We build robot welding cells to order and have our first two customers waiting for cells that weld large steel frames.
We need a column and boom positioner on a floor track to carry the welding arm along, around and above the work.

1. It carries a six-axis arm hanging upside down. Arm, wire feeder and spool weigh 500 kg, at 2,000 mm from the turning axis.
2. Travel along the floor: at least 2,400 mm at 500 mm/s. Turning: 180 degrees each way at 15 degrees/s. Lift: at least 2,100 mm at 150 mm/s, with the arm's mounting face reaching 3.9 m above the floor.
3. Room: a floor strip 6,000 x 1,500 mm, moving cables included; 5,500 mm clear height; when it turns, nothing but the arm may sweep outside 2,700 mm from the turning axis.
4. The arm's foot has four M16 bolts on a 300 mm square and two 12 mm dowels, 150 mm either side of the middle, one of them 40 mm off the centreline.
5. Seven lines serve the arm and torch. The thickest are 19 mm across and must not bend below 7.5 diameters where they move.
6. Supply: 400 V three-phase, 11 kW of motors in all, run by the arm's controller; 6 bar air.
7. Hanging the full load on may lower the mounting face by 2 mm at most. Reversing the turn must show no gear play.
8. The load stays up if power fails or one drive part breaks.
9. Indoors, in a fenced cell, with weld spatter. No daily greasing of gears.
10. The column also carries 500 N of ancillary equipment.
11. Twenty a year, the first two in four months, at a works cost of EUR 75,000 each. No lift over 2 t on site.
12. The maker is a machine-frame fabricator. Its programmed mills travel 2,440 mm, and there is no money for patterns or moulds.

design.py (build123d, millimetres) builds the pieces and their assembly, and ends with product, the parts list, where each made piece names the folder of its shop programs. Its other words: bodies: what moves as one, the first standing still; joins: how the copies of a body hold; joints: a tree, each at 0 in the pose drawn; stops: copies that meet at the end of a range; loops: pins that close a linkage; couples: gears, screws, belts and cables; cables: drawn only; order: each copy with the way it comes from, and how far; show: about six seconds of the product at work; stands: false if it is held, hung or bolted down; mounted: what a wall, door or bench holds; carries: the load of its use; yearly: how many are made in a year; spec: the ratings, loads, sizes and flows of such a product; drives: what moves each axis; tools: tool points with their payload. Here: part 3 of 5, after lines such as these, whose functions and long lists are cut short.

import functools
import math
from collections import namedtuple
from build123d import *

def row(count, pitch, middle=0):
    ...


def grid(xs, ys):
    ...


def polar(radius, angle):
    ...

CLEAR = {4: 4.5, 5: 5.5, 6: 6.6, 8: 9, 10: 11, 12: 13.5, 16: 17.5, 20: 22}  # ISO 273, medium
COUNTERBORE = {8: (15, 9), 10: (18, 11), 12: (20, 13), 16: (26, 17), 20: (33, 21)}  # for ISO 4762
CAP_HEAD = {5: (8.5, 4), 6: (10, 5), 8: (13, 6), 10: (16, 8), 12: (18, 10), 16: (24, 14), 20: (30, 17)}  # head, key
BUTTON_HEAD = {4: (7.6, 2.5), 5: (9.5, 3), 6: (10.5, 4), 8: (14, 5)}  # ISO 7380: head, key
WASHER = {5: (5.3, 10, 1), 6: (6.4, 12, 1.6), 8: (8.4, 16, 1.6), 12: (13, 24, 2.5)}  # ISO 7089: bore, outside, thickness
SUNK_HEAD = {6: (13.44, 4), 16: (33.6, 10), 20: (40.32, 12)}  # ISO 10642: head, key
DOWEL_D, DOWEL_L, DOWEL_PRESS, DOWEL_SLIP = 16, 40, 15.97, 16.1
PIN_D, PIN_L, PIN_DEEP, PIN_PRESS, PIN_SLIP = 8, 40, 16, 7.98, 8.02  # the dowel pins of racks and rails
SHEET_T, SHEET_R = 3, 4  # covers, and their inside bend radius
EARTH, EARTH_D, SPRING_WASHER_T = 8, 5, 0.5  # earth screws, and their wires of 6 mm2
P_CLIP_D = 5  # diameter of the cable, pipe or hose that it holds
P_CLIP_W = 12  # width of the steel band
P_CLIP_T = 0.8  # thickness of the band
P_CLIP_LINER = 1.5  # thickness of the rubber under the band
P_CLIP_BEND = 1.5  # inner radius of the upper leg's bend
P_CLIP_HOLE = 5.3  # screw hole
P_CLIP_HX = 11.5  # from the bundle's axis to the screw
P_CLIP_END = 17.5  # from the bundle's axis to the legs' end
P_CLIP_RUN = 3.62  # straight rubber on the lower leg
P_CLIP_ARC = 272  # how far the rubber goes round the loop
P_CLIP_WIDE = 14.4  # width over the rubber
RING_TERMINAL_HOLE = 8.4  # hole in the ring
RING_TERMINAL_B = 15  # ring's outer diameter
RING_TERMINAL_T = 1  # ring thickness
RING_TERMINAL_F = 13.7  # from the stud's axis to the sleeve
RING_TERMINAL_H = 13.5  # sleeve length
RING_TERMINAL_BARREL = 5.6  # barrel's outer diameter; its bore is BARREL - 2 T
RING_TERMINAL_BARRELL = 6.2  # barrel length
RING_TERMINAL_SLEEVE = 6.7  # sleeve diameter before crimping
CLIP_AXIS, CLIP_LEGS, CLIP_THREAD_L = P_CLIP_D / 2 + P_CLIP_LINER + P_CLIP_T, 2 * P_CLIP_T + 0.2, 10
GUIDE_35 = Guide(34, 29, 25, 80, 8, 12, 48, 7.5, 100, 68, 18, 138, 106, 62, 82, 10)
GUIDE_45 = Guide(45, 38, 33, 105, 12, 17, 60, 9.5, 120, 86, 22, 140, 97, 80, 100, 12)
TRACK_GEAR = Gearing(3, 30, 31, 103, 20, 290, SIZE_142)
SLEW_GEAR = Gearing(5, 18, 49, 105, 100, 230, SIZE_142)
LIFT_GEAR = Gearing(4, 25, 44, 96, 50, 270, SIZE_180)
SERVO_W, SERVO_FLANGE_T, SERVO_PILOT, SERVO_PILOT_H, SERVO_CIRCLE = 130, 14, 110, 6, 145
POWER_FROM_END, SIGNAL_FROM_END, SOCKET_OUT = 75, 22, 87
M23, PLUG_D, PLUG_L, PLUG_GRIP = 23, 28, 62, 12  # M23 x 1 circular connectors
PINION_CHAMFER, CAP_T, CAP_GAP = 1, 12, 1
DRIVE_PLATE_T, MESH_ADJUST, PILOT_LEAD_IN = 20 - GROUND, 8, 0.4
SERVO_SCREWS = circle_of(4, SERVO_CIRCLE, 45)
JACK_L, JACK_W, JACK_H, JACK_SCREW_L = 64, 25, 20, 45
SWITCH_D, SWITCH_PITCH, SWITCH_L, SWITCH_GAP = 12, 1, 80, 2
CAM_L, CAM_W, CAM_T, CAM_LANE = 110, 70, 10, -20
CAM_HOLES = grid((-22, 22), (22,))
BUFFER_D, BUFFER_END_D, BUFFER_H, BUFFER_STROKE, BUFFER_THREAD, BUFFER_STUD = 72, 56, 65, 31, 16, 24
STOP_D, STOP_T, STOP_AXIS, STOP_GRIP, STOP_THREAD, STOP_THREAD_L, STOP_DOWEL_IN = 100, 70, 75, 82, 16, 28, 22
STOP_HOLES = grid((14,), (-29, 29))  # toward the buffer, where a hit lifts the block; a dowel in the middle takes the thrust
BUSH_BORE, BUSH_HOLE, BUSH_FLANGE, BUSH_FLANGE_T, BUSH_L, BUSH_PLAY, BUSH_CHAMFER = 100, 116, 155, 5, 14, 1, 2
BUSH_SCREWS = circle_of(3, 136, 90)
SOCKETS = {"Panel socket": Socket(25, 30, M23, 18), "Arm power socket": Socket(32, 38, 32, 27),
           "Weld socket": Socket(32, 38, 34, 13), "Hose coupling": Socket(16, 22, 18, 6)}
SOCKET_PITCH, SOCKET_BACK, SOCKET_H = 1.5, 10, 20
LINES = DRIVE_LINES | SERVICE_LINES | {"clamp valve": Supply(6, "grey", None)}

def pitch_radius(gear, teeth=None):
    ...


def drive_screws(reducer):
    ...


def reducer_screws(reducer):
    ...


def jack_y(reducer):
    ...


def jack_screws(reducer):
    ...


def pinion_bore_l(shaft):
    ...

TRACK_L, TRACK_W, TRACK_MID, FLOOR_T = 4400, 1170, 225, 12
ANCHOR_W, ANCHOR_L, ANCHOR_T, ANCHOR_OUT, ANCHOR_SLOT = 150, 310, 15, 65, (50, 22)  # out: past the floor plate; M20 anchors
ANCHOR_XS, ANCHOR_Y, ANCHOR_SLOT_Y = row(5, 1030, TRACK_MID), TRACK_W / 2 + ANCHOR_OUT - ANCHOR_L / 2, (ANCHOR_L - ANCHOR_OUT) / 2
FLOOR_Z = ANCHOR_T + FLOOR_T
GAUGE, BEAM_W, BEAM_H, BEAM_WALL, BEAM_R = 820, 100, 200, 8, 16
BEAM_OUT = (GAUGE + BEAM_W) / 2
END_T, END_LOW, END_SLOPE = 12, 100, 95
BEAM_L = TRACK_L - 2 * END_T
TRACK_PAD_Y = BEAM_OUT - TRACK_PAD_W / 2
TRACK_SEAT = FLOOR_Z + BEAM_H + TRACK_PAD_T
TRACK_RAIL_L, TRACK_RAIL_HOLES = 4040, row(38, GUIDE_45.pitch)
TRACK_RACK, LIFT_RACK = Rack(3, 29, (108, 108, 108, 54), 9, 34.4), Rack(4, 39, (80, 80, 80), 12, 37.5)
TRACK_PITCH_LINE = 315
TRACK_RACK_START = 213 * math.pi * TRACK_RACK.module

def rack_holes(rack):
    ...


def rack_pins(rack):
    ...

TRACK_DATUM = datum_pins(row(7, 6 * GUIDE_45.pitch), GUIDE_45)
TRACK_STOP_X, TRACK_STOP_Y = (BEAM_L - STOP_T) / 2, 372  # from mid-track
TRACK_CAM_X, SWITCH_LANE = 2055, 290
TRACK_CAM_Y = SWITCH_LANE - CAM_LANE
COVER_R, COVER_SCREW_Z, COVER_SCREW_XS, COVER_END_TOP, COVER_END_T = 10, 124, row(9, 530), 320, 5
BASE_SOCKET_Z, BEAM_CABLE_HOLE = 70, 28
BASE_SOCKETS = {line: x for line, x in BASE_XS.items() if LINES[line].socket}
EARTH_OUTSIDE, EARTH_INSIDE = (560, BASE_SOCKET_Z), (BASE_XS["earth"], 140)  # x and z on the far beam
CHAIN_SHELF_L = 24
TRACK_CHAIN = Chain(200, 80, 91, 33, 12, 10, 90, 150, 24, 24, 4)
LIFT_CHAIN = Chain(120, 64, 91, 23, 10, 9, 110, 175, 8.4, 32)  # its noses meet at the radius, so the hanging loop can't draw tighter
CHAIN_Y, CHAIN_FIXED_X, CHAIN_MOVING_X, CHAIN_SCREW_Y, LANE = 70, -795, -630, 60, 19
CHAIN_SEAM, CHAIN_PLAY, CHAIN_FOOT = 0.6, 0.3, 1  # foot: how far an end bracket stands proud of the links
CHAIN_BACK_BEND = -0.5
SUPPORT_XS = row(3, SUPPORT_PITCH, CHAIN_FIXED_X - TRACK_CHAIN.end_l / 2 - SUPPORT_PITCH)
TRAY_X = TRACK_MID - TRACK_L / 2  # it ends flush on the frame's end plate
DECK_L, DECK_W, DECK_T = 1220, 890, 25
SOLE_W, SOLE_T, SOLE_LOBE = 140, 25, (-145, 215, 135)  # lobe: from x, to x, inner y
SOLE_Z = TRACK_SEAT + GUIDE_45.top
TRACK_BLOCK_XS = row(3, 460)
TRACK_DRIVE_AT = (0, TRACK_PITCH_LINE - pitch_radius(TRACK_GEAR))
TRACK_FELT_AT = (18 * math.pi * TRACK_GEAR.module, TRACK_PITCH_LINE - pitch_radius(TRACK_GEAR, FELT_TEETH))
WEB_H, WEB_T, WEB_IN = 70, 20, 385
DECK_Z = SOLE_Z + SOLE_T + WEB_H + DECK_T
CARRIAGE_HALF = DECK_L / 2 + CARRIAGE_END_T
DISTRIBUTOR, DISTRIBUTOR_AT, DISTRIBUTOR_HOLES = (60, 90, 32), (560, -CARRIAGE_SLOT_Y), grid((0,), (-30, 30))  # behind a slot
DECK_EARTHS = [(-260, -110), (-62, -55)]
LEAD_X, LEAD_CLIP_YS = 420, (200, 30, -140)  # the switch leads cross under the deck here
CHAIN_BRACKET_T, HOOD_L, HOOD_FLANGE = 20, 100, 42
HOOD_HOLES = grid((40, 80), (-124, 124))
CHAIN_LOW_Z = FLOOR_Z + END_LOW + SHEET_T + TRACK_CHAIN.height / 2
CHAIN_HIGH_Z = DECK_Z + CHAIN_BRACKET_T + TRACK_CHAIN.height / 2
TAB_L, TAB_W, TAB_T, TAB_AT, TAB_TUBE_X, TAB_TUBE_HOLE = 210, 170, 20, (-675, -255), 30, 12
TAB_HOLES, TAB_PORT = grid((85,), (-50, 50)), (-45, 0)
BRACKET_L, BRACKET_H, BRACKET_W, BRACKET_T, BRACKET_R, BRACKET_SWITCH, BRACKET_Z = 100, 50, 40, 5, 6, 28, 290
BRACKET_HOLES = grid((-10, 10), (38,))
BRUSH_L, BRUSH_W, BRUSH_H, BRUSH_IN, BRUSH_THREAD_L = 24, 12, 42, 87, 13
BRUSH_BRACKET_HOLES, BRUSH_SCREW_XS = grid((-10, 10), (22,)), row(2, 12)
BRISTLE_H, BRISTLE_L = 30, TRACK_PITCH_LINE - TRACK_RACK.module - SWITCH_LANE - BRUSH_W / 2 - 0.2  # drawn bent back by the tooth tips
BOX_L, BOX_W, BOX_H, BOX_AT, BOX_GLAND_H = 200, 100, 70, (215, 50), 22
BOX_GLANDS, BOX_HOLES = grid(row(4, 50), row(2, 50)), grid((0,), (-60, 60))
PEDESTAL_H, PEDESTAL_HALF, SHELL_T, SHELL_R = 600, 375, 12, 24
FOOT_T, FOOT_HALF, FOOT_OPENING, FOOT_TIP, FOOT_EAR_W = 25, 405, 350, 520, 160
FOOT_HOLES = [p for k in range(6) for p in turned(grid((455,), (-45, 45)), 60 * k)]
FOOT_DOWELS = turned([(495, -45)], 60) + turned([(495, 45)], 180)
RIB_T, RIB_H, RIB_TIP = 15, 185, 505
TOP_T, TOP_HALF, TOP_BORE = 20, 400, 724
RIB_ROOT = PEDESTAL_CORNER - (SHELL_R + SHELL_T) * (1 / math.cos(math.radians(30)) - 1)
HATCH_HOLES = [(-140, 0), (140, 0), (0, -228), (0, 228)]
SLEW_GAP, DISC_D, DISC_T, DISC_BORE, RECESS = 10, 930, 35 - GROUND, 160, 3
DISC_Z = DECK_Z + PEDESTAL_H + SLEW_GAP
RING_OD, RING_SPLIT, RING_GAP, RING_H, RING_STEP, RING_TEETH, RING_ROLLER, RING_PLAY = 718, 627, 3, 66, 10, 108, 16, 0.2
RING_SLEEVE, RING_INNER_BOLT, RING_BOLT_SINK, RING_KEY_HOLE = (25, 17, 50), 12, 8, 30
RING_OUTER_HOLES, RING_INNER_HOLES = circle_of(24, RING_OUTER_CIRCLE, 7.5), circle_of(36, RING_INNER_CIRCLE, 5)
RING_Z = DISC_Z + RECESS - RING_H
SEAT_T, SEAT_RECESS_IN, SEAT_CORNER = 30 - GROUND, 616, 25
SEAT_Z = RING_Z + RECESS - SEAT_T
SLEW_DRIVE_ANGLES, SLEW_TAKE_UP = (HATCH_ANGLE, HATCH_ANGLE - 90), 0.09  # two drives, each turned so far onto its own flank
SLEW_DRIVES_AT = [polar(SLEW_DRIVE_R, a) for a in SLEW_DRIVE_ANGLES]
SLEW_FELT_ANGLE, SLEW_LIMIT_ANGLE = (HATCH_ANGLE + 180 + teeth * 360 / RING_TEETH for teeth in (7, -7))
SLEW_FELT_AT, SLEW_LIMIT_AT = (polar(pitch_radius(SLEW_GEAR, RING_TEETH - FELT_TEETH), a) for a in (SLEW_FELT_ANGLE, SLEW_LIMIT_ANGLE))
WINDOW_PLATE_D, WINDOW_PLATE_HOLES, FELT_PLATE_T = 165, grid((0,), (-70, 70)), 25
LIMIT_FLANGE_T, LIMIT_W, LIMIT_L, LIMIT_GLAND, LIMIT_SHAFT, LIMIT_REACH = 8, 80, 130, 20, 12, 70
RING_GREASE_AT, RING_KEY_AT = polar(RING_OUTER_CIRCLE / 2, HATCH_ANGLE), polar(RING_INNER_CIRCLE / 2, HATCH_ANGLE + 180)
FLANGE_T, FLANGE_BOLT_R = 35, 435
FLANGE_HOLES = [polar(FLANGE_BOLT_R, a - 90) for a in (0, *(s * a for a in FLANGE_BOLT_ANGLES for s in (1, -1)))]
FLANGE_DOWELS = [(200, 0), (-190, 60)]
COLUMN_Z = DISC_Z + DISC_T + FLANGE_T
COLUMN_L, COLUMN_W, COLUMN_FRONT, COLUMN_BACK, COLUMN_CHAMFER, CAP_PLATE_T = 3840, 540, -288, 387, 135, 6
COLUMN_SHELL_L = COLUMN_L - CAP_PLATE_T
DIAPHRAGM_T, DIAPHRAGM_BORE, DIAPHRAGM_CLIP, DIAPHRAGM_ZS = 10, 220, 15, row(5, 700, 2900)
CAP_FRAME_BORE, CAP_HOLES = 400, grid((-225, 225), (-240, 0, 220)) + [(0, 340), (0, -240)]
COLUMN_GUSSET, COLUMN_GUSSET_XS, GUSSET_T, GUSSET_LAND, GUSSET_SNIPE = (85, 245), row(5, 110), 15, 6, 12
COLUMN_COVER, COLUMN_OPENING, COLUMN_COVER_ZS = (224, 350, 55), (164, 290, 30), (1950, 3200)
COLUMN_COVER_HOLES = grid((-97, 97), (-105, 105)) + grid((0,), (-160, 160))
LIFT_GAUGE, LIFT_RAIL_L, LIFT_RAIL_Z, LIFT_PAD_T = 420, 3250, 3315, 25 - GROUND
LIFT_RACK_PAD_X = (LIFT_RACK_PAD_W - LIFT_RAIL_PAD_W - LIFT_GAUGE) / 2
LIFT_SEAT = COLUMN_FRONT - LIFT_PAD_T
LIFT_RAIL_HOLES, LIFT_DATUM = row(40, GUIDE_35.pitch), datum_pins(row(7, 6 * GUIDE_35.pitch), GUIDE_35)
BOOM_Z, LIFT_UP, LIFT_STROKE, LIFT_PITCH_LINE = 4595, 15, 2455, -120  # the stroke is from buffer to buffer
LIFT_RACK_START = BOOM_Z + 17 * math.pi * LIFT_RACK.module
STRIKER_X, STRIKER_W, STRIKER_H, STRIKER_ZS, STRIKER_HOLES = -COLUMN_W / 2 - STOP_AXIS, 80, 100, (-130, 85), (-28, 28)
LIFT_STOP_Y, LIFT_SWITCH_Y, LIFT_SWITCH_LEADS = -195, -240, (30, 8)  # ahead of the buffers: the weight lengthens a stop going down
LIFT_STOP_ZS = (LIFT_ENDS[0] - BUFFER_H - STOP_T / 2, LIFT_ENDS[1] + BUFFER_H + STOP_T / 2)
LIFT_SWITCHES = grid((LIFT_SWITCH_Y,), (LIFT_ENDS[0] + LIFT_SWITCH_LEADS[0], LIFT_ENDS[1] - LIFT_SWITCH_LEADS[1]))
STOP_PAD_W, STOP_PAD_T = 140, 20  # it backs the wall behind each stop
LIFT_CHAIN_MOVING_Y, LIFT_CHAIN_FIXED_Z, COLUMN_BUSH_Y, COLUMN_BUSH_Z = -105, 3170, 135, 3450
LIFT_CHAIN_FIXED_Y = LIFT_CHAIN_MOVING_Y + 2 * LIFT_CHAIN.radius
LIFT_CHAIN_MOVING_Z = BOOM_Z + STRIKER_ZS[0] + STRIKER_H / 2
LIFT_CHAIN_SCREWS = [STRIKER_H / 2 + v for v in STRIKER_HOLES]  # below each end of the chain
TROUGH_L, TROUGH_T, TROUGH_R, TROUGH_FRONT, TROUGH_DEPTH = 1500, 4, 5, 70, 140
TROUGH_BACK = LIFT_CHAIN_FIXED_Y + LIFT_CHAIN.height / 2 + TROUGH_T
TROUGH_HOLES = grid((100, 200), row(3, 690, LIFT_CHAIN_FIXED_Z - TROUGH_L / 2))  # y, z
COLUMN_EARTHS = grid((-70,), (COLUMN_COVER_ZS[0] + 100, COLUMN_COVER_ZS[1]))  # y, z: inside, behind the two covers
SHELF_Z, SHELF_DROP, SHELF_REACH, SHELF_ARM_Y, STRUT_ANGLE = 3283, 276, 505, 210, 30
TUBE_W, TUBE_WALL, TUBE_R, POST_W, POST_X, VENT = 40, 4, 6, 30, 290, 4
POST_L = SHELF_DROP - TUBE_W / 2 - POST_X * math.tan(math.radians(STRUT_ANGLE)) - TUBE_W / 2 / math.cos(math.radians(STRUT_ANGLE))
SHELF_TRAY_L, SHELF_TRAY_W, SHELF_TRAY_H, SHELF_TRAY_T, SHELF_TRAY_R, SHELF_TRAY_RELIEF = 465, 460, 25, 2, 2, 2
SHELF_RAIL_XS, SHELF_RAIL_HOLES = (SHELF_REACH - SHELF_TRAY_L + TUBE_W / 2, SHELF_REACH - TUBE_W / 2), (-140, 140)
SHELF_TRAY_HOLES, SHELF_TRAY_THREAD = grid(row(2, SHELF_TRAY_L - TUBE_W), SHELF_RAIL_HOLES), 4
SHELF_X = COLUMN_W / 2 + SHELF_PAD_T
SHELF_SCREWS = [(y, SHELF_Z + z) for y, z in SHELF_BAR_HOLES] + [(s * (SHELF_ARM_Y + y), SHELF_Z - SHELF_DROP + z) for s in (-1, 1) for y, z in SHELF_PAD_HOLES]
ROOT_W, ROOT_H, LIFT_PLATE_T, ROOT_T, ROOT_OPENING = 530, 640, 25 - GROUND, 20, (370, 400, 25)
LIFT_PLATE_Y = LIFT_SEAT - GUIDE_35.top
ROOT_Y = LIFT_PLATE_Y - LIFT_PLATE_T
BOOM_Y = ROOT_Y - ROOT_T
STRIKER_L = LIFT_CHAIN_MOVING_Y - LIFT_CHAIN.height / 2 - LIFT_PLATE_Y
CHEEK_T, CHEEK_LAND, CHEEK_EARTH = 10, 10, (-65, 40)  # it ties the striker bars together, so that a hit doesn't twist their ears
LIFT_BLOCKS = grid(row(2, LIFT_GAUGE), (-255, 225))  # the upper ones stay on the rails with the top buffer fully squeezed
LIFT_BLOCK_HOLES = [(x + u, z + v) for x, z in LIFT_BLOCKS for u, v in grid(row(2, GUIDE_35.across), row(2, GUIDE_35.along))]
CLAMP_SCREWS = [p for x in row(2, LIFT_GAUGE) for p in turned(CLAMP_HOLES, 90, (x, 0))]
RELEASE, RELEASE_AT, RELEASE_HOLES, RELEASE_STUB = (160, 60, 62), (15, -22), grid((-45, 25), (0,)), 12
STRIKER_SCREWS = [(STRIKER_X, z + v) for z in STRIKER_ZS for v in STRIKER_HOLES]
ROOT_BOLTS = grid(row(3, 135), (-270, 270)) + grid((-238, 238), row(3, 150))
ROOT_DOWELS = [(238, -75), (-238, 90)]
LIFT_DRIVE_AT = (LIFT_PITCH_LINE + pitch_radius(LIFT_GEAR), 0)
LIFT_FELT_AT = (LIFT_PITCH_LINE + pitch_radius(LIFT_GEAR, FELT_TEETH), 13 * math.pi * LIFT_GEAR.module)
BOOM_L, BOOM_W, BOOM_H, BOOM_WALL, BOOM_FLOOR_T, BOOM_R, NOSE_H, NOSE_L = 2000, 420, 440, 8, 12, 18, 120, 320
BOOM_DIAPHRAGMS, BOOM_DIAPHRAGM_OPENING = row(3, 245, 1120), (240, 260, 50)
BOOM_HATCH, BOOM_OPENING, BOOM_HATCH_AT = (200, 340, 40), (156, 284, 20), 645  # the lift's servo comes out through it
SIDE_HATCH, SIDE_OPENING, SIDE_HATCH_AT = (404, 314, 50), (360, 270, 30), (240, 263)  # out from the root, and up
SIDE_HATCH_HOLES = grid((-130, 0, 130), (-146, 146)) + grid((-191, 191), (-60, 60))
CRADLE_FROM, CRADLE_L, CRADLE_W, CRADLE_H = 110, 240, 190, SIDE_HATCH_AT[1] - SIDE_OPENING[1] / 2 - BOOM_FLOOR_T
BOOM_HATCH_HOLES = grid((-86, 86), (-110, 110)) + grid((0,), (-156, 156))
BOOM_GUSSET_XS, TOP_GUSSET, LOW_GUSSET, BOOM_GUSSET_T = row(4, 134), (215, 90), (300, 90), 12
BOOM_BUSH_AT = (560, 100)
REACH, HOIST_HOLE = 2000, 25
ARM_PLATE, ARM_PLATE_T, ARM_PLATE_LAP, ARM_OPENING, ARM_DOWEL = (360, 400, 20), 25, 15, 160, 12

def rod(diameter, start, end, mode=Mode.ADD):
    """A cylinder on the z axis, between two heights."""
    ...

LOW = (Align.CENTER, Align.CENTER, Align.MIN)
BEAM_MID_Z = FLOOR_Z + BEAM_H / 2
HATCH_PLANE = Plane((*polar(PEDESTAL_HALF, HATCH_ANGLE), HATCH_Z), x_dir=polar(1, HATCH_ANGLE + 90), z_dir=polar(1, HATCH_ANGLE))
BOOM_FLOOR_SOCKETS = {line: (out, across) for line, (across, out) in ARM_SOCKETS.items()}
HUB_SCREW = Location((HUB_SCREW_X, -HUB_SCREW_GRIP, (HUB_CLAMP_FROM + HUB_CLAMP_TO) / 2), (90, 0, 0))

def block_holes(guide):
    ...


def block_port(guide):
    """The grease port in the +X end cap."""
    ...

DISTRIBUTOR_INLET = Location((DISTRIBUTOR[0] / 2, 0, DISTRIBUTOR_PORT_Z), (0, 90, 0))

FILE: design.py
def make_ring_terminal_terminal():
    with BuildPart() as terminal:
        with BuildSketch():
            Circle(RING_TERMINAL_B / 2)
            with Locations((RING_TERMINAL_F / 2 - 0.1, 0)):
                Rectangle(RING_TERMINAL_F - 0.2, 0.85 * RING_TERMINAL_BARREL)  # the neck, which runs into the barrel
            Circle(RING_TERMINAL_HOLE / 2, mode=Mode.SUBTRACT)
        extrude(amount=RING_TERMINAL_T)
        with BuildSketch(Plane.YZ.offset(RING_TERMINAL_F - 0.8)):
            with Locations((0, RING_TERMINAL_BARREL / 2)):
                Circle(RING_TERMINAL_BARREL / 2)
                Circle(RING_TERMINAL_BARREL / 2 - RING_TERMINAL_T, mode=Mode.SUBTRACT)
        extrude(amount=RING_TERMINAL_BARRELL)
    return terminal.part


def make_ring_terminal_sleeve():
    with BuildPart() as sleeve:
        with BuildSketch(Plane.YZ.offset(RING_TERMINAL_F)):
            with Locations((0, RING_TERMINAL_BARREL / 2)):
                Circle(RING_TERMINAL_SLEEVE / 2)
                Circle(RING_TERMINAL_BARREL / 2 + 0.03, mode=Mode.SUBTRACT)
        extrude(amount=RING_TERMINAL_H)
        fillet(sleeve.edges().filter_by(GeomType.CIRCLE).group_by(Axis.X)[-1].sort_by(SortBy.RADIUS)[-1], 0.2)
    return sleeve.part


def make_p_clip_band():
    r, b = P_CLIP_D / 2 + P_CLIP_LINER + P_CLIP_T / 2, P_CLIP_BEND + P_CLIP_T / 2  # to the middle of the band: the loop, the upper leg's bend
    zl, zu = r + P_CLIP_T / 2, 1.5 * P_CLIP_T + 0.2
    fall = math.asin((zl - zu - b) / (r + b))
    xb = (r + b) * math.cos(fall)
    deg = math.degrees(fall)
    with BuildPart() as band:
        with BuildLine(Plane.XZ) as path:
            Line((P_CLIP_END, P_CLIP_T / 2), (0, P_CLIP_T / 2))
            CenterArc((0, zl), r, -90, -270 - deg)
            CenterArc((xb, zu + b), b, 180 - deg, 90 + deg)
            Line((xb, zu), (P_CLIP_END, zu))
        with BuildSketch(Plane(origin=(P_CLIP_END, 0, P_CLIP_T / 2), x_dir=(0, 1, 0), z_dir=(-1, 0, 0))):
            Rectangle(P_CLIP_W, P_CLIP_T)
        sweep(path=path.line)
        with Locations((P_CLIP_HX, 0)):
            Cylinder(P_CLIP_HOLE / 2, 10, mode=Mode.SUBTRACT)
        fillet(band.edges().filter_by(Axis.Z).group_by(Axis.X)[-1], 0.4 * P_CLIP_W)  # the legs' rounded ends
    return band.part


def make_p_clip_liner():
    r = P_CLIP_D / 2 + P_CLIP_LINER  # the band's inside
    zl = r + P_CLIP_T
    with BuildPart() as liner:
        with BuildSketch(Plane.YZ) as channel:  # a channel that grips the band's edges
            with Locations((0, (P_CLIP_T + P_CLIP_LINER - 0.8) / 2)):
                Rectangle(P_CLIP_WIDE, P_CLIP_T + P_CLIP_LINER + 0.8)
            with Locations((0, P_CLIP_T / 2)):
                Rectangle(P_CLIP_W + 0.1, P_CLIP_T + 0.1, mode=Mode.SUBTRACT)
            with Locations((0, -0.5)):
                Rectangle(P_CLIP_W - 4, 1.2, mode=Mode.SUBTRACT)
        extrude(amount=P_CLIP_RUN)
        revolve(channel.sketch, axis=Axis((0, 0, zl), (0, 1, 0)), revolution_arc=P_CLIP_ARC)
        split(bisect_by=Plane.XY)  # the screw presses the lips flat on the face below
    return liner.part

def make_buffer():
    """A barrel of elastomer on a screw; it bulges as it is squeezed."""
    with BuildPart() as buffer:
        with BuildSketch(Plane.XZ):
            with BuildLine():
                Polyline((BUFFER_END_D / 2, BUFFER_H), (0, BUFFER_H), (0, 0), (BUFFER_END_D / 2, 0))
                ThreePointArc((BUFFER_END_D / 2, 0), (BUFFER_D / 2, BUFFER_H / 2), (BUFFER_END_D / 2, BUFFER_H))
            make_face()
        revolve(axis=Axis.Z)
        rod(CAP_HEAD[BUFFER_THREAD][0] + 2, BUFFER_H - BUFFER_STROKE - 4, BUFFER_H, Mode.SUBTRACT)
        rod(BUFFER_THREAD, -BUFFER_STUD, 0)
    return buffer.part


def make_rack_brush():
    """Its back hangs from z = 0, and the bristles look to +Y."""
    with BuildPart() as brush:
        Box(BRUSH_L, BRUSH_W, BRUSH_H, align=(Align.CENTER, Align.CENTER, Align.MAX))
        with Locations((0, BRUSH_W / 2, -BRUSH_H)):
            Box(BRUSH_L - 4, BRISTLE_L, BRISTLE_H, align=(Align.CENTER, Align.MIN, Align.MIN))
        with Locations(*grid(BRUSH_SCREW_XS, (0,))):
            rod(5, -BRUSH_THREAD_L, 0, Mode.SUBTRACT)
    return brush.part


def make_limit_switch():
    """It senses at z = 0; its lead leaves at the bottom."""
    with BuildPart() as switch:
        rod(SWITCH_D, 8 - SWITCH_L, 0)
        chamfer(switch.faces().sort_by(Axis.Z)[-1].edges(), 0.6)
        rod(9, -SWITCH_L, 8 - SWITCH_L)
    return switch.part


BOX_LUG_T = 5


def make_junction_box():
    with BuildPart() as box:
        with BuildSketch():
            RectangleRounded(BOX_L, BOX_W, 8)
        extrude(amount=BOX_H)
        with Locations((0, 0, 2)):
            Box(BOX_L - 8, BOX_W - 8, BOX_H - 4, align=LOW, mode=Mode.SUBTRACT)
        Box(40, BOX_W + 40, 2, align=LOW)
        with Locations(*BOX_HOLES):
            Box(40, 20, BOX_LUG_T, align=LOW)
            Hole(CLEAR[6] / 2)
        with BuildSketch(Plane.XY.offset(BOX_H)):  # the glands
            with Locations(*BOX_GLANDS):
                RegularPolygon(11, 6, major_radius=False)
        extrude(amount=BOX_GLAND_H)
        with Locations(*((x, y, BOX_H + BOX_GLAND_H) for x, y in BOX_GLANDS)):
            Hole(5.5, BOX_GLAND_H + 2)
    return box.part


def make_motor_plug():
    """The mouth of its coupling nut lies at z = 0."""
    with BuildPart() as plug:
        rod(PLUG_D, 0, 20)
        rod(PLUG_D - 3, 20, PLUG_L - 12)
        with BuildSketch(Plane.XY.offset(PLUG_L - 12)):
            RegularPolygon(12, 6, major_radius=False)
        extrude(amount=12)
        rod(M23, 0, PLUG_GRIP, Mode.SUBTRACT)
    return plug.part


def make_socket(name):
    """A connector or coupling that screws into a wall at z = 0, with its keyed mouth on top."""
    size = SOCKETS[name]
    with BuildPart() as socket:
        rod(size.thread, -SOCKET_BACK, 0)
        add(hexagon(size.flats, 0, 5))
        rod(size.barrel, 5, SOCKET_H)
        rod(size.bore, SOCKET_H - 8, SOCKET_H, Mode.SUBTRACT)
        if name == "Hose coupling":
            Hole(size.bore / 2 - 0.5)
        else:
            with Locations((size.bore / 2 - 0.5, 0, SOCKET_H - 4)):
                Box(2, 3, 8)
    return socket.part


GROMMET_BORE, GROMMET_LIP = 20, 1.5


def make_grommet():
    with BuildPart() as grommet:
        rod(BEAM_CABLE_HOLE + 2 * GROMMET_LIP, -GROMMET_LIP, 0)
        rod(BEAM_CABLE_HOLE, 0, BEAM_WALL)
        rod(BEAM_CABLE_HOLE + 2 * GROMMET_LIP, BEAM_WALL, BEAM_WALL + GROMMET_LIP)
        Hole(GROMMET_BORE / 2)
        chamfer([grommet.faces().sort_by(Axis.Z)[k].outer_wire().edge() for k in (0, -1)], GROMMET_LIP - 0.5)
    return grommet.part


def chain_joint(chain, eye):
    """The round, halved side plates of a joint, with eyes in the outer halves or pins on the inner ones."""
    across, face, pin = chain.height - 2 * CHAIN_FOOT, chain.width / 2, 0.3 * chain.height
    inside, middle = face - chain.wall, face - chain.wall / 2 + CHAIN_PLAY / 2 * (1 if eye else -1)
    for side in (-1, 1):
        rod(across + 2 * CHAIN_PLAY, side * middle, side * (inside - CHAIN_PLAY if eye else face), Mode.SUBTRACT)
        rod(across - CHAIN_PLAY, side * middle, side * (face if eye else inside))
        rod(pin + CHAIN_PLAY * eye, side * middle, side * face, Mode.SUBTRACT if eye else Mode.ADD)


def chain_way(chain, height):
    Box(4 * chain.end_l, height - 2 * chain.floor, chain.width - 2 * chain.wall, mode=Mode.SUBTRACT)


def make_chain_link(chain, outer):
    """From its first joint along +X. It bends toward +Y, where the crossbar is narrower."""
    h, back = chain.height / 2 - CHAIN_FOOT, chain.nose
    half = [(CHAIN_SEAM / 2, -h), (CHAIN_SEAM / 2, chain.floor - h), (back, h - chain.floor), (back, h)]
    with BuildPart() as link:
        with BuildSketch():
            Polygon(*((chain.pitch - x, y) for x, y in half), *reversed(half), align=None)
        extrude(amount=chain.width / 2, both=True)
        chain_way(chain, 2 * h)
        with Locations((0, h), (chain.pitch, h)):
            Box(2 * chain.relief, h, chain.width - 2 * chain.wall, mode=Mode.SUBTRACT)
        if chain.shelf:
            with Locations((chain.pitch / 2, chain.shelf / 2)):
                Box(CHAIN_SHELF_L, chain.shelf, chain.width - 2 * chain.wall)
        with Locations((0, 0), (chain.pitch, 0)):
            chain_joint(chain, outer)
    return link.part


def chain_screws(chain, places):
    """The heads of the screws in an end bracket's -Y floor; places: back from its joint, and across."""
    return [Location((-back, chain.floor - chain.height / 2, across), (-90, 0, 0)) for back, across in places]


TRACK_END_SCREWS = chain_screws(TRACK_CHAIN, grid((TRACK_CHAIN.end_l / 2,), (-CHAIN_SCREW_Y, CHAIN_SCREW_Y)))
LIFT_END_SCREWS = chain_screws(LIFT_CHAIN, grid([LIFT_CHAIN.end_l - drop for drop in LIFT_CHAIN_SCREWS], (0,)))


def make_chain_end(chain, screw_heads):
    with BuildPart() as bracket:
        with Locations((-0.3 * chain.height, 0)):
            Box(chain.end_l - 0.3 * chain.height, chain.height, chain.width, align=(Align.MAX, Align.CENTER, Align.CENTER))
        chain_way(chain, chain.height)
        chain_joint(chain, False)
        comb = row((chain.width - 2 * chain.wall) // LANE, LANE)  # each cable is tied to it; the ties are left off
        with Locations(*((-chain.end_l, -chain.height / 2, z) for z in comb)):
            Box(16, 3 * chain.floor, 5, mode=Mode.SUBTRACT)
        with Locations(*screw_heads):
            CounterSinkHole(CLEAR[6] / 2, SUNK_HEAD[6][0] / 2, chain.floor, 90)
            Cylinder(8, chain.height, align=LOW, mode=Mode.SUBTRACT)  # the way for the key
    return bracket.part


def link_range(chain):
    """From locked straight to the chain's radius."""
    return CHAIN_BACK_BEND, 2 * math.degrees(math.asin(chain.pitch / 2 / chain.radius))


def chain_headings(chain, along, across):
    """How each link points when the last joint lies so far from the first: out, through an even half turn, and back."""
    first, bent = chain.links / 2, math.pi * across / 2 / chain.pitch
    for _ in range(40):
        headings = [180 * min(max((k - first) / bent, 0), 1) for k in range(chain.links)]
        x, y = (sum(steps) for steps in zip(*(polar(chain.pitch, a) for a in headings)))
        first, bent = first + (along - x) / 2 / chain.pitch, bent * across / y
    return headings


def chain_bends(chain, along, across):
    headings = chain_headings(chain, along, across)
    return [b - a for a, b in zip([0] + headings, headings)]


def chain_joints(chain, first, along, across):
    """The place of each link, and then of the last joint."""
    places = [first]
    for bend in chain_bends(chain, along, across):
        places[-1] = places[-1] * Rot(0, 0, bend)
        places.append(places[-1] * Pos(chain.pitch, 0))
    return places[:-1] + [first * Pos(along, across)]


# ---------------------------------------------------------------- fasteners

def shank(diameter, length):
    with BuildPart() as pin:
        rod(diameter, -length, 0)
        chamfer(pin.faces().sort_by(Axis.Z)[0].edges(), 0.6)
    return pin.part


def hexagon(flats, start, end):
    with BuildPart() as prism:
        with BuildSketch(Plane.XY.offset(start)):
            RegularPolygon(flats / 2, 6, major_radius=False)
        extrude(amount=end - start)
    return prism.part


@functools.cache
def make_cap_screw(diameter, length):
    head, key = CAP_HEAD[diameter]
    with BuildPart() as screw:
        rod(head, 0, diameter)
        chamfer(screw.faces().sort_by(Axis.Z)[-1].edges(), diameter / 10)
        add(shank(diameter, length))
        add(hexagon(key, 0.45 * diameter, diameter), mode=Mode.SUBTRACT)
    return screw.part


@functools.cache
def make_button_screw(diameter, length):
    (head, key), height = BUTTON_HEAD[diameter], 0.55 * diameter
    with BuildPart() as screw:
        with BuildSketch(Plane.XZ):
            with BuildLine():
                Polyline((head / 4, height), (0, height), (0, 0), (head / 2, 0), (head / 2, height / 6))
                RadiusArc((head / 2, height / 6), (head / 4, height), -0.6 * head)
            make_face()
        revolve(axis=Axis.Z)
        add(shank(diameter, length))
        add(hexagon(key, 0.4 * height, height), mode=Mode.SUBTRACT)
    return screw.part


@functools.cache
def make_sunk_screw(diameter, length):
    head, key = SUNK_HEAD[diameter]
    with BuildPart() as screw:
        Cone(diameter / 2, head / 2, (head - diameter) / 2, align=(Align.CENTER, Align.CENTER, Align.MAX))
        add(shank(diameter, length))
        add(hexagon(key, -0.44 * diameter, 0), mode=Mode.SUBTRACT)
    return screw.part


def make_jack_screw():
    with BuildPart() as screw:
        add(hexagon(16, 0, 6.4))
        add(shank(10, JACK_SCREW_L))
    return screw.part


def make_nut(diameter, flats, height):
    with BuildPart() as nut:
        add(hexagon(flats, 0, height))
        Hole(diameter / 2)
    return nut.part


def make_lock_nut():
    with BuildPart() as nut:
        add(hexagon(10, 0, 5.2))
        rod(9.4, 5.2, 7)
        Hole(6 / 2)
    return nut.part


def make_washer(thread, pressed_to=None):
    bore, outside, thickness = WASHER[thread]
    with BuildPart() as washer:
        rod(outside, 0, pressed_to or thickness)
        Hole(bore / 2)
    return washer.part


def make_dowel(diameter, length):
    with BuildPart() as pin:
        rod(diameter, 0, length)
        chamfer(pin.edges().filter_by(GeomType.CIRCLE), diameter / 10)
    return pin.part


# ---------------------------------------------------------------- where each copy lies

X, Y, Z = Vector(1, 0, 0), Vector(0, 1, 0), Vector(0, 0, 1)
OVER = Rot(180, 0, 0)


def frame(origin, x=X, z=Z):
    return Location(Plane(origin, x, z))


def spots(places, points, height=0):
    """These points at this height on one place, or on each of several."""
    return [place * Pos(x, y, height) for place in (places if isinstance(places, list) else [places]) for x, y in points]


def from_below(places):
    return [place * OVER for place in places]


def facing_front(y, z, x=0):
    return frame((x, y, z), X, -Y)


def on_left_wall(points, out=0):
    return [frame((-COLUMN_W / 2 - out, y, z), Y, -X) for y, z in points]


def sunk(thickness, thread):
    return thickness - COUNTERBORE[thread][1]


LIFT_PIECES = {"Drive plate": "Lift drive plate", "Reducer screw": "Lift reducer screw, thread lock", "Pinion key": "Lift pinion key",
               "Pinion cap": "Lift pinion cap", "Pinion screw, thread lock": "Lift pinion screw, thread lock"}


def drive_piece(name, axis):
    """The lift has its own of the pieces that fit a reducer."""
    return LIFT_PIECES.get(name, name) if axis == "Lift" else name


SIDES = [Pos(TRACK_MID, 0, 0), Pos(TRACK_MID, 0, 0) * Rot(0, 0, 180)]  # far, near
BOOM = frame((0, BOOM_Y, BOOM_Z - BOOM_H / 2), -Y, -X)
BOOM_FLOOR = frame(BOOM.position, -Y)
LIFT_PLATE = facing_front(LIFT_PLATE_Y, BOOM_Z)
ROOT = facing_front(ROOT_Y, BOOM_Z)
SEAT, DISC, DECK = Pos(0, 0, SEAT_Z), Pos(0, 0, DISC_Z), Pos(0, 0, DECK_Z - DECK_T)
PEDESTAL_HALVES = [Pos(0, 0, DECK_Z + FOOT_T) * Rot(0, 0, a) for a in (0, 180)]
CHAIN_BRACKET = Pos(CHAIN_MOVING_X, CHAIN_Y, DECK_Z)
SHELF_SIDES = (-SHELF_ARM_Y, SHELF_ARM_Y)

AXES = {"Track": TRACK_GEAR, "Slew": SLEW_GEAR, "Lift": LIFT_GEAR}
DRIVE_AXES, DRIVE_TAKE_UPS = ["Track", "Slew", "Slew", "Lift"], [0, SLEW_TAKE_UP, -SLEW_TAKE_UP, 0]
DRIVES = [frame((*TRACK_DRIVE_AT, SOLE_Z + SOLE_T)),  # Z toward the motor, Y toward the mesh
          *(frame((*at, SEAT_Z), polar(1, angle + 90), -Z) for at, angle in zip(SLEW_DRIVES_AT, SLEW_DRIVE_ANGLES)),
          frame((LIFT_DRIVE_AT[0], ROOT_Y, BOOM_Z), Z, -Y)]
DRIVE_SIZES = [AXES[axis].reducer for axis in DRIVE_AXES]
REDUCERS = spots(DRIVES, [(0, 0)], DRIVE_PLATE_T)
SERVOS = [place * Pos(0, 0, reducer.length) for place, reducer in zip(REDUCERS, DRIVE_SIZES)]
SHAFTS = [r * Rot(0, 0, math.degrees(turn / pitch_radius(AXES[axis]))) for r, axis, turn in zip(REDUCERS, DRIVE_AXES, DRIVE_TAKE_UPS)]
PINIONS = [place * Pos(0, 0, -reducer.shaft.shoulder) * Rot(0, 0, 90) * OVER for place, reducer in zip(SHAFTS, DRIVE_SIZES)]
FELTS = {"Track": frame((*TRACK_FELT_AT, SOLE_Z), Y, -Z),  # Z away from the plate, X toward the mesh
         "Slew": frame((*SLEW_FELT_AT, SEAT_Z), polar(1, SLEW_FELT_ANGLE)),
         "Lift": frame((LIFT_FELT_AT[0], LIFT_PLATE_Y, BOOM_Z + LIFT_FELT_AT[1]), -X, Y)}
AT_BASE = {line: frame((x, BEAM_OUT, BASE_SOCKET_Z), X, Y) for line, x in BASE_SOCKETS.items()}
AT_ARM = {line: BOOM_FLOOR * Pos(*at) * OVER for line, at in BOOM_FLOOR_SOCKETS.items()}

Run = namedtuple("Run", "chain first along across bodies")  # first: the fixed joint, with X toward the loop and Y toward the other run
RUNS = {"Track": Run(TRACK_CHAIN, frame((CHAIN_FIXED_X - TRACK_CHAIN.end_l, CHAIN_Y, CHAIN_LOW_Z), -X, Y), CHAIN_FIXED_X - CHAIN_MOVING_X,
                     CHAIN_HIGH_Z - CHAIN_LOW_Z, ("frame", "carriage")),
        "Lift": Run(LIFT_CHAIN, frame((STRIKER_X, LIFT_CHAIN_FIXED_Y, LIFT_CHAIN_FIXED_Z - LIFT_CHAIN.end_l), -Z, -X), LIFT_CHAIN_FIXED_Z - LIFT_CHAIN_MOVING_Z,
                    LIFT_CHAIN_FIXED_Y - LIFT_CHAIN_MOVING_Y, ("column", "boom"))}
LINKS = {axis: chain_joints(run.chain, run.first, run.along, run.across) for axis, run in RUNS.items()}

AT = {}
AT["Anchor pad"] = [side * Pos(x - TRACK_MID, ANCHOR_Y, 0) for side in SIDES for x in ANCHOR_XS]
AT["Floor plate"] = [Pos(TRACK_MID, 0, ANCHOR_T)]
AT["Far beam"], AT["Near beam"] = ([side * Pos(0, GAUGE / 2, BEAM_MID_Z)] for side in SIDES)
AT["Track end plate"] = [side * frame((BEAM_L / 2, 0, FLOOR_Z), Y, X) for side in SIDES]
AT["Track rack pad"] = [Pos(TRACK_MID, TRACK_PAD_Y, FLOOR_Z + BEAM_H)]
AT["Track rail pad"] = [Pos(TRACK_MID, -GAUGE / 2, FLOOR_Z + BEAM_H)]
AT["Tray support"] = [Pos(x, CHAIN_Y, FLOOR_Z + END_LOW / 2) for x in SUPPORT_XS]
AT["Chain tray"] = [Pos(TRAY_X, CHAIN_Y, FLOOR_Z + END_LOW)]
AT["Track cover"] = SIDES
AT["Cover end"] = [side * frame((s * (TRACK_L / 2 - 2 * COVER_END_T) - COVER_END_T / 2, 0, 0), Y, X) for side in SIDES for s in (-1, 1)]
AT["Track cover screw, thread lock"] = [side * frame((x, BEAM_OUT + SHEET_T, COVER_SCREW_Z), X, Y) for side in SIDES for x in COVER_SCREW_XS]
AT["Track rail"] = [side * Pos(0, GAUGE / 2, TRACK_SEAT) for side in SIDES]
AT["Track rail screw"] = spots(AT["Track rail"], grid(TRACK_RAIL_HOLES, (0,)), GUIDE_45.height - GUIDE_45.sink)
AT["Track block"] = [frame((x, s * GAUGE / 2, TRACK_SEAT), -X if x > 0 else X) for s in (1, -1) for x in TRACK_BLOCK_XS]
AT["Track block screw"] = spots(AT["Track block"], block_holes(GUIDE_45), GUIDE_45.top + SOLE_T)
AT["Block elbow"] = [frame((block * block_port(GUIDE_45)).position, Y * -math.copysign(1, block.position.Y), Plane(block).x_dir)
                     for block in AT["Track block"]]
AT["Track rack"] = [frame((TRACK_RACK_START, TRACK_PITCH_LINE, TRACK_SEAT), -X)]
AT["Track rack screw"] = spots(AT["Track rack"], rack_holes(TRACK_RACK), sunk(TRACK_RACK.size, 8))
AT["Stop block"] = [frame((TRACK_MID + s * TRACK_STOP_X, TRACK_STOP_Y, TRACK_SEAT), -s * X) for s in (-1, 1)]
AT["Stop block"] += [frame((-COLUMN_W / 2, LIFT_STOP_Y, z), way, -X) for z, way in zip(LIFT_STOP_ZS, (Z, -Z))]
AT["Stop screw"], AT["Lift stop screw"] = (spots(blocks, STOP_HOLES, STOP_GRIP) for blocks in (AT["Stop block"][:2], AT["Stop block"][2:]))
AT["Stop pad"] = spots(AT["Stop block"][2:], [(0, 0)], -SHELL_T - STOP_PAD_T)
AT["Buffer"] = [block * frame((STOP_T / 2, 0, STOP_AXIS), Y, X) for block in AT["Stop block"]]
AT["Switch cam"] = [Pos(TRACK_MID + s * TRACK_CAM_X, TRACK_CAM_Y, TRACK_SEAT) for s in (-1, 1)]
AT["Cam screw"] = spots(AT["Switch cam"], CAM_HOLES, CAM_T)
for name in SOCKETS:
    AT[name] = [place for places in (AT_BASE, AT_ARM) for line, place in places.items() if LINES[line].socket == name]
AT["Grommet"] = [frame((x, BEAM_OUT - BEAM_W, BASE_SOCKET_Z), X, Y) for x in BASE_SOCKETS.values()]
AT["Track chain end"] = [RUNS["Track"].first, LINKS["Track"][-1]]
AT["Chain screw"] = [end * head for end in AT["Track chain end"] for head in TRACK_END_SCREWS]
for axis, places in LINKS.items():
    AT[f"{axis} chain outer link"], AT[f"{axis} chain inner link"] = places[:-1:2], places[1:-1:2]

AT["Drive sole plate"], AT["Sole plate"] = ([Pos(0, 0, SOLE_Z) * Rot(0, 0, a)] for a in (0, 180))
AT["Carriage web"] = [Rot(0, 0, a) * facing_front(WEB_IN + WEB_T, SOLE_Z + SOLE_T + WEB_H / 2) for a in (0, 180)]
AT["Carriage end plate"] = [frame((x, 0, DECK_Z), Y, X) for x in (-CARRIAGE_HALF, DECK_L / 2)]
AT["Deck"] = [DECK]
AT["Chain bracket"] = [CHAIN_BRACKET]
AT["Chain hood"] = [CHAIN_BRACKET * Pos(0, 0, CHAIN_BRACKET_T)]
AT["Hood screw"] = spots(AT["Chain hood"], HOOD_HOLES, SHEET_T)
AT["Lubricator bracket"] = [Pos(*TAB_AT, DECK_Z)]
AT["Lubricator bracket screw"] = spots(AT["Lubricator bracket"], TAB_HOLES, TAB_T)
AT["Switch bracket"] = [frame((s * CARRIAGE_HALF, SWITCH_LANE, BRACKET_Z), -s * Y) for s in (-1, 1)]
AT["Switch bracket screw, thread lock"] = [bracket * frame((x, BRACKET_T, z), X, Y) for bracket in AT["Switch bracket"] for x, z in BRACKET_HOLES]
AT["Brush bracket"] = [frame((s * DECK_L / 2, SWITCH_LANE, BRACKET_Z), s * Y) for s in (-1, 1)]
AT["Brush bracket screw, thread lock"] = [bracket * frame((x, BRACKET_T, z), X, Y) for bracket in AT["Brush bracket"] for x, z in BRUSH_BRACKET_HOLES]
AT["Rack brush"] = [Pos(s * (DECK_L / 2 - BRUSH_IN), SWITCH_LANE, BRACKET_Z) for s in (-1, 1)]
AT["Brush screw, thread lock"] = spots(AT["Brush bracket"], [(0, BRUSH_IN + x) for x in BRUSH_SCREW_XS], BRACKET_T)
AT["Junction box"] = [Pos(*BOX_AT, DECK_Z)]
AT["Junction box screw"] = spots(AT["Junction box"], BOX_HOLES, BOX_LUG_T)
AT["Limit switch"] = from_below(spots(AT["Switch bracket"], [(0, BRACKET_SWITCH)], TRACK_SEAT + CAM_T + SWITCH_GAP - BRACKET_Z))
AT["Limit switch"] += on_left_wall(LIFT_SWITCHES, STOP_AXIS - STRIKER_W / 2 - SWITCH_GAP)
AT["Switch nut"] = spots(AT["Switch bracket"], [(0, BRACKET_SWITCH)], BRACKET_T) + on_left_wall(LIFT_SWITCHES)
AT["Clip band"] = AT["Clip liner"] = [frame((s * LEAD_X, y, DECK_Z - DECK_T), -s * X, -Z) for s in (-1, 1) for y in LEAD_CLIP_YS]
AT["Clip washer"] = spots(AT["Clip band"], [(P_CLIP_HX, 0)], CLIP_LEGS)
AT["Clip screw, thread lock"] = spots(AT["Clip washer"], [(0, 0)], WASHER[5][2])
AT["Grease distributor"] = [DECK * Pos(*DISTRIBUTOR_AT) * OVER]
AT["Distributor screw, thread lock"] = spots(AT["Grease distributor"], DISTRIBUTOR_HOLES, DISTRIBUTOR[2])

AT["Pedestal foot"] = [Pos(0, 0, DECK_Z)]
AT["Pedestal bolt"] = spots(AT["Pedestal foot"], FOOT_HOLES, FOOT_T)
AT["Pedestal shell"] = PEDESTAL_HALVES
AT["Pedestal rib"] = [Rot(0, 0, 60 * k) * facing_front(RIB_T / 2, DECK_Z + FOOT_T, RIB_ROOT) for k in range(6)]
AT["Ring seat"] = [SEAT]
AT["Pedestal top"] = [Pos(0, 0, DECK_Z + PEDESTAL_H - TOP_T)]
AT["Pedestal hatch"] = [half * Location(HATCH_PLANE) for half in PEDESTAL_HALVES]
AT["Pedestal hatch screw, thread lock"] = spots(AT["Pedestal hatch"], HATCH_HOLES, SHEET_T)
AT["Slewing ring outer"] = AT["Slewing ring inner"] = [Pos(0, 0, RING_Z)]
AT["Bolt sleeve"] = from_below(spots(SEAT, RING_OUTER_HOLES))
AT["Outer ring bolt, thread lock"] = spots(AT["Bolt sleeve"], [(0, 0)], RING_SLEEVE[2])
AT["Felt plate"] = [FELTS["Slew"] * Pos(0, 0, -FELT_PLATE_T)]
AT["Felt plate screw, thread lock"] = from_below(spots(AT["Felt plate"], WINDOW_PLATE_HOLES))
AT["Slew limit switch"] = AT["Slew limit pinion"] = [frame((*SLEW_LIMIT_AT, SEAT_Z), polar(1, SLEW_LIMIT_ANGLE))]
AT["Slew limit screw, thread lock"] = from_below(spots(AT["Slew limit switch"], WINDOW_PLATE_HOLES, -LIMIT_FLANGE_T))
AT["Turntable disc"] = [DISC]
AT["Inner ring bolt, thread lock"] = from_below(spots(AT["Slewing ring inner"], RING_INNER_HOLES, RING_STEP + RING_BOLT_SINK))
AT["Cable bush"] = [SEAT * Pos(0, 0, SEAT_T), frame((-COLUMN_W / 2, COLUMN_BUSH_Y, COLUMN_BUSH_Z), -Y, -X), BOOM * Pos(*BOOM_BUSH_AT, BOOM_W / 2)]
AT["Bush washer"] = spots(AT["Cable bush"], BUSH_SCREWS, BUSH_FLANGE_T)
AT["Bush screw, thread lock"] = spots(AT["Cable bush"], BUSH_SCREWS, BUSH_FLANGE_T + WASHER[6][2])

AT["Column flange"] = [Pos(0, 0, COLUMN_Z - FLANGE_T)]
AT["Column bolt, thread lock"] = spots(AT["Column flange"], FLANGE_HOLES, sunk(FLANGE_T, 20))
AT["Dowel"] = spots(DISC, FLANGE_DOWELS, DISC_T - DOWEL_L * 0.6) + spots(ROOT, ROOT_DOWELS, -DOWEL_L * 0.6)
AT["Dowel"] += spots(DECK, FOOT_DOWELS, DECK_T - DOWEL_L * 0.6) + spots(AT["Stop block"], [(0, 0)], STOP_DOWEL_IN - DOWEL_L)
AT["Column shell"] = [Pos(0, 0, COLUMN_Z)]
AT["Column front"] = [facing_front(COLUMN_FRONT + SHELL_T, COLUMN_Z)]
AT["Column diaphragm"] = [Pos(0, 0, z) for z in DIAPHRAGM_ZS]
AT["Cap frame"] = [Pos(0, 0, COLUMN_Z + COLUMN_SHELL_L - DIAPHRAGM_T)]
AT["Column cap"] = [Pos(0, 0, COLUMN_Z + COLUMN_SHELL_L)]
AT["Column cap screw"] = spots(AT["Column cap"], CAP_HOLES, CAP_PLATE_T)
AT["Column gusset"] = [frame((x + GUSSET_T / 2, COLUMN_FRONT, COLUMN_Z), -Y, -X) for x in COLUMN_GUSSET_XS]
AT["Column cover"] = [facing_front(COLUMN_FRONT, z) for z in COLUMN_COVER_ZS]
AT["Column cover screw, thread lock"] = spots(AT["Column cover"], COLUMN_COVER_HOLES, SHEET_T)
AT["Lift rail pad"] = [frame((LIFT_GAUGE / 2, COLUMN_FRONT, LIFT_RAIL_Z), Z, -Y)]
AT["Lift rack pad"] = [frame((LIFT_RACK_PAD_X, COLUMN_FRONT, LIFT_RAIL_Z), Z, -Y)]
AT["Lift rail"] = [frame((x, LIFT_SEAT, LIFT_RAIL_Z), Z, -Y) for x in row(2, LIFT_GAUGE)]
AT["Lift rail screw"] = spots(AT["Lift rail"], grid(LIFT_RAIL_HOLES, (0,)), GUIDE_35.height - GUIDE_35.sink)
AT["Lift rack"] = [frame((LIFT_PITCH_LINE, LIFT_SEAT, LIFT_RACK_START), -Z, -Y)]
AT["Lift rack screw"] = spots(AT["Lift rack"], rack_holes(LIFT_RACK), sunk(LIFT_RACK.size, 8))
AT["Track rack pin"] = spots(AT["Track rack"], rack_pins(TRACK_RACK), -PIN_DEEP)
AT["Lift rack pin"] = spots(AT["Lift rack"], rack_pins(LIFT_RACK), -PIN_DEEP)
AT["Track datum pin"] = spots(AT["Track rail"][0], TRACK_DATUM, -PIN_DEEP)
AT["Lift datum pin"] = spots(AT["Lift rail"][0], LIFT_DATUM, -PIN_DEEP)
AT["Lift trough"] = [Pos(0, 0, LIFT_CHAIN_FIXED_Z)]
AT["Trough screw, thread lock"] = on_left_wall(TROUGH_HOLES, TROUGH_T)
AT["Lift chain end"] = [RUNS["Lift"].first, LINKS["Lift"][-1] * OVER]
AT["Chain screw"] += [end * head for end in AT["Lift chain end"] for head in LIFT_END_SCREWS]
AT["Chain nut"] = [frame((STRIKER_X, TROUGH_BACK, LIFT_CHAIN_FIXED_Z - drop), X, Y) for drop in LIFT_CHAIN_SCREWS]

AT["Shelf bar"] = [frame((COLUMN_W / 2, 0, SHELF_Z), Y, X)]
AT["Shelf pad"] = [frame((COLUMN_W / 2, y, SHELF_Z - SHELF_DROP), Y * math.copysign(1, y), X) for y in SHELF_SIDES]
AT["Shelf screw"] = [frame((SHELF_X, y, z), Y, X) for y, z in SHELF_SCREWS]
AT["Shelf arm"] = [frame((SHELF_X, y, SHELF_Z), X, -Z * math.copysign(1, y)) for y in SHELF_SIDES]
AT["Shelf back rail"], AT["Shelf front rail"] = ([frame((SHELF_X + x, 0, SHELF_Z), Y)] for x in SHELF_RAIL_XS)
AT["Shelf strut"] = [facing_front(y, SHELF_Z - SHELF_DROP, SHELF_X) * Rot(0, 0, STRUT_ANGLE) for y in SHELF_SIDES]
AT["Shelf post"] = [frame((SHELF_X + POST_X, y, SHELF_Z - TUBE_W / 2 - POST_L), Z, Y) for y in SHELF_SIDES]
AT["Shelf tray"] = [Pos(SHELF_X + SHELF_REACH - SHELF_TRAY_L / 2, 0, SHELF_Z + TUBE_W / 2)]
AT["Shelf tray screw, thread lock"] = spots(AT["Shelf tray"], SHELF_TRAY_HOLES, SHELF_TRAY_T)

AT["Lift block"] = [frame((x, LIFT_SEAT, BOOM_Z + z), Z * math.copysign(1, z), -Y) for x, z in LIFT_BLOCKS]

AT["Grease nipple"] = from_below(spots(SEAT, [RING_GREASE_AT])) + [AT["Grease distributor"][0] * DISTRIBUTOR_INLET]
AT["Grease nipple"] += [block * block_port(GUIDE_35) for block in AT["Lift block"]]
AT["Rail clamp"] = [frame((x, LIFT_SEAT, BOOM_Z), Z, -Y) for x in row(2, LIFT_GAUGE)]
AT["Lift carriage plate"] = [LIFT_PLATE]
AT["Lift block screw"] = spots(LIFT_PLATE, LIFT_BLOCK_HOLES + CLAMP_SCREWS, sunk(LIFT_PLATE_T, 10))
AT["Striker bar"] = [frame((STRIKER_X, LIFT_PLATE_Y, BOOM_Z + z), X, Y) for z in STRIKER_ZS]
AT["Striker cheek"] = [frame((STRIKER_X - STRIKER_W / 2, LIFT_PLATE_Y + STRIKER_L / 2, BOOM_Z + sum(STRIKER_ZS) / 2), -Y, -X)]
AT["Striker screw"] = spots(LIFT_PLATE, STRIKER_SCREWS, LIFT_PLATE_T)
AT["Clamp release"] = spots(AT["Striker cheek"], [RELEASE_AT], CHEEK_T)
AT["Release screw, thread lock"] = spots(AT["Clamp release"], RELEASE_HOLES, RELEASE[2])
AT["Root flange"] = [ROOT]
AT["Root bolt, thread lock"] = spots(ROOT, ROOT_BOLTS, ROOT_T)
AT["Boom floor"] = [BOOM_FLOOR]
AT["Boom right side"] = [BOOM * Pos(0, 0, -BOOM_W / 2)]
AT["Boom left side"] = [BOOM * Pos(0, 0, BOOM_W / 2 - BOOM_WALL)]
AT["Boom roof"] = [BOOM]
AT["Boom diaphragm"] = [facing_front(BOOM_Y - out, BOOM_Z + (BOOM_FLOOR_T - BOOM_WALL) / 2) for out in BOOM_DIAPHRAGMS]
AT["Top gusset"] = [BOOM * Pos(0, BOOM_H, x - BOOM_GUSSET_T / 2) for x in BOOM_GUSSET_XS]
AT["Lower gusset"] = [BOOM * Pos(0, 0, x + BOOM_GUSSET_T / 2) * OVER for x in BOOM_GUSSET_XS]
AT["Arm plate"] = [Pos(0, -REACH, BOOM_Z - BOOM_H / 2 - ARM_PLATE_T)]
AT["Boom hatch"] = [Pos(0, BOOM_Y - BOOM_HATCH_AT, BOOM_Z + BOOM_H / 2)]
AT["Boom hatch screw, thread lock"] = spots(AT["Boom hatch"], BOOM_HATCH_HOLES, SHEET_T)
AT["Boom side hatch"] = [BOOM * Pos(*SIDE_HATCH_AT, BOOM_W / 2)]
AT["Boom hatch screw, thread lock"] += spots(AT["Boom side hatch"], SIDE_HATCH_HOLES, SHEET_T)
AT["Drive cradle"] = [facing_front(BOOM_Y - CRADLE_FROM, BOOM_Z - BOOM_H / 2 + BOOM_FLOOR_T, BOOM_WALL - BOOM_W / 2)]

for axis, reducer, drive, output, pinion in zip(DRIVE_AXES, DRIVE_SIZES, DRIVES, SHAFTS, PINIONS):
    shaft = reducer.shaft
    for name, places in {
        "Drive plate": [drive],
        "Drive plate washer": spots(drive, drive_screws(reducer), DRIVE_PLATE_T),
        "Drive plate screw": spots(drive, drive_screws(reducer), DRIVE_PLATE_T + WASHER[12][2]),
        "Jack block": spots(drive, [(0, jack_y(reducer))]),
        "Jack block screw": spots(drive, jack_screws(reducer), JACK_H),
        "Jack screw": [drive * facing_front(-reducer.plate.width / 2 - JACK_SCREW_L, JACK_H / 2)],
        "Jack nut": [drive * facing_front(jack_y(reducer) - JACK_W / 2, JACK_H / 2)],
        "Reducer screw": from_below(spots(drive, reducer_screws(reducer), COUNTERBORE[reducer.screw][1])),
        "Pinion key": [output * frame((0, shaft.d / 2 - shaft.key.seat, -(shaft.shoulder + shaft.end) / 2), Z, Y)],
        "Pinion cap": spots(pinion, [(0, 0)], pinion_bore_l(shaft)),
        "Pinion screw, thread lock": spots(pinion, [(0, 0)], pinion_bore_l(shaft) + CAP_T),
    }.items():
        AT.setdefault(drive_piece(name, axis), []).extend(places)
AT["Servo screw"] = spots(SERVOS, SERVO_SCREWS, SERVO_FLANGE_T)
AT["Hub screw"] = [servo * HUB_SCREW for servo in SERVOS]
AT["Motor plug"] = [s * facing_front(PLUG_GRIP - SOCKET_OUT, AXES[axis].servo_l - back) for s, axis in zip(SERVOS, DRIVE_AXES)
                    for back in (POWER_FROM_END, SIGNAL_FROM_END)]
AT["Felt axle"], AT["Slew felt axle"] = [FELTS["Track"], FELTS["Lift"]], [FELTS["Slew"]]
AT["Lubricator"] = from_below(spots(AT["Lubricator bracket"], [TAB_PORT]) + AT["Felt plate"] + [FELTS["Lift"] * Pos(0, 0, -LIFT_PLATE_T)])
AT["Grease elbow"] = spots(AT["Lubricator bracket"], [TAB_PORT], TAB_T) + [frame((*TRACK_FELT_AT, SOLE_Z + SOLE_T), -Y)]
for axis in AXES:
    for parts, places in ((("reducer housing", "reducer input"), REDUCERS), (("reducer output",), SHAFTS), (("servo housing", "servo rotor"), SERVOS),
                          (("pinion",), PINIONS)):
        AT |= {f"{axis} {part}": [place for place, its in zip(places, DRIVE_AXES) if its == axis] for part in parts}
    AT[f"{axis} felt pinion"] = [FELTS[axis]]

# Earth points on bare metal, X the way of the wire: the works' earth on the frame, then both ends of a bond across each axis
AT["Earth washer"] = [frame((EARTH_OUTSIDE[0], BEAM_OUT, EARTH_OUTSIDE[1]), X, Y), frame((EARTH_INSIDE[0], BEAM_OUT - BEAM_W, EARTH_INSIDE[1]), -Z, -Y)]
AT["Earth washer"] += [frame((*at, DECK_Z), way) for at, way in zip(DECK_EARTHS, (Y, X))]
AT["Earth washer"] += [frame((SHELL_T - COLUMN_W / 2, *at), way, X) for at, way in zip(COLUMN_EARTHS, (-Z, Z))]
AT["Earth washer"] += [AT["Striker cheek"][0] * Pos(*CHEEK_EARTH, CHEEK_T) * Rot(0, 0, 180)]
AT["Earth terminal"] = AT["Earth sleeve"] = spots(AT["Earth washer"], [(0, 0)], WASHER[EARTH][2])
AT["Earth spring washer"] = spots(AT["Earth terminal"], [(0, 0)], RING_TERMINAL_T)
AT["Earth screw"] = spots(AT["Earth spring washer"], [(0, 0)], SPRING_WASHER_T)
EARTH_STACK = (["Earth washer"], ["Earth terminal", "Earth sleeve"], ["Earth spring washer"], ["Earth screw"])

# Screws: kind, thread and length
CAP, BUTTON, SUNK = "ISO4762", "ISO7380", "ISO10642"
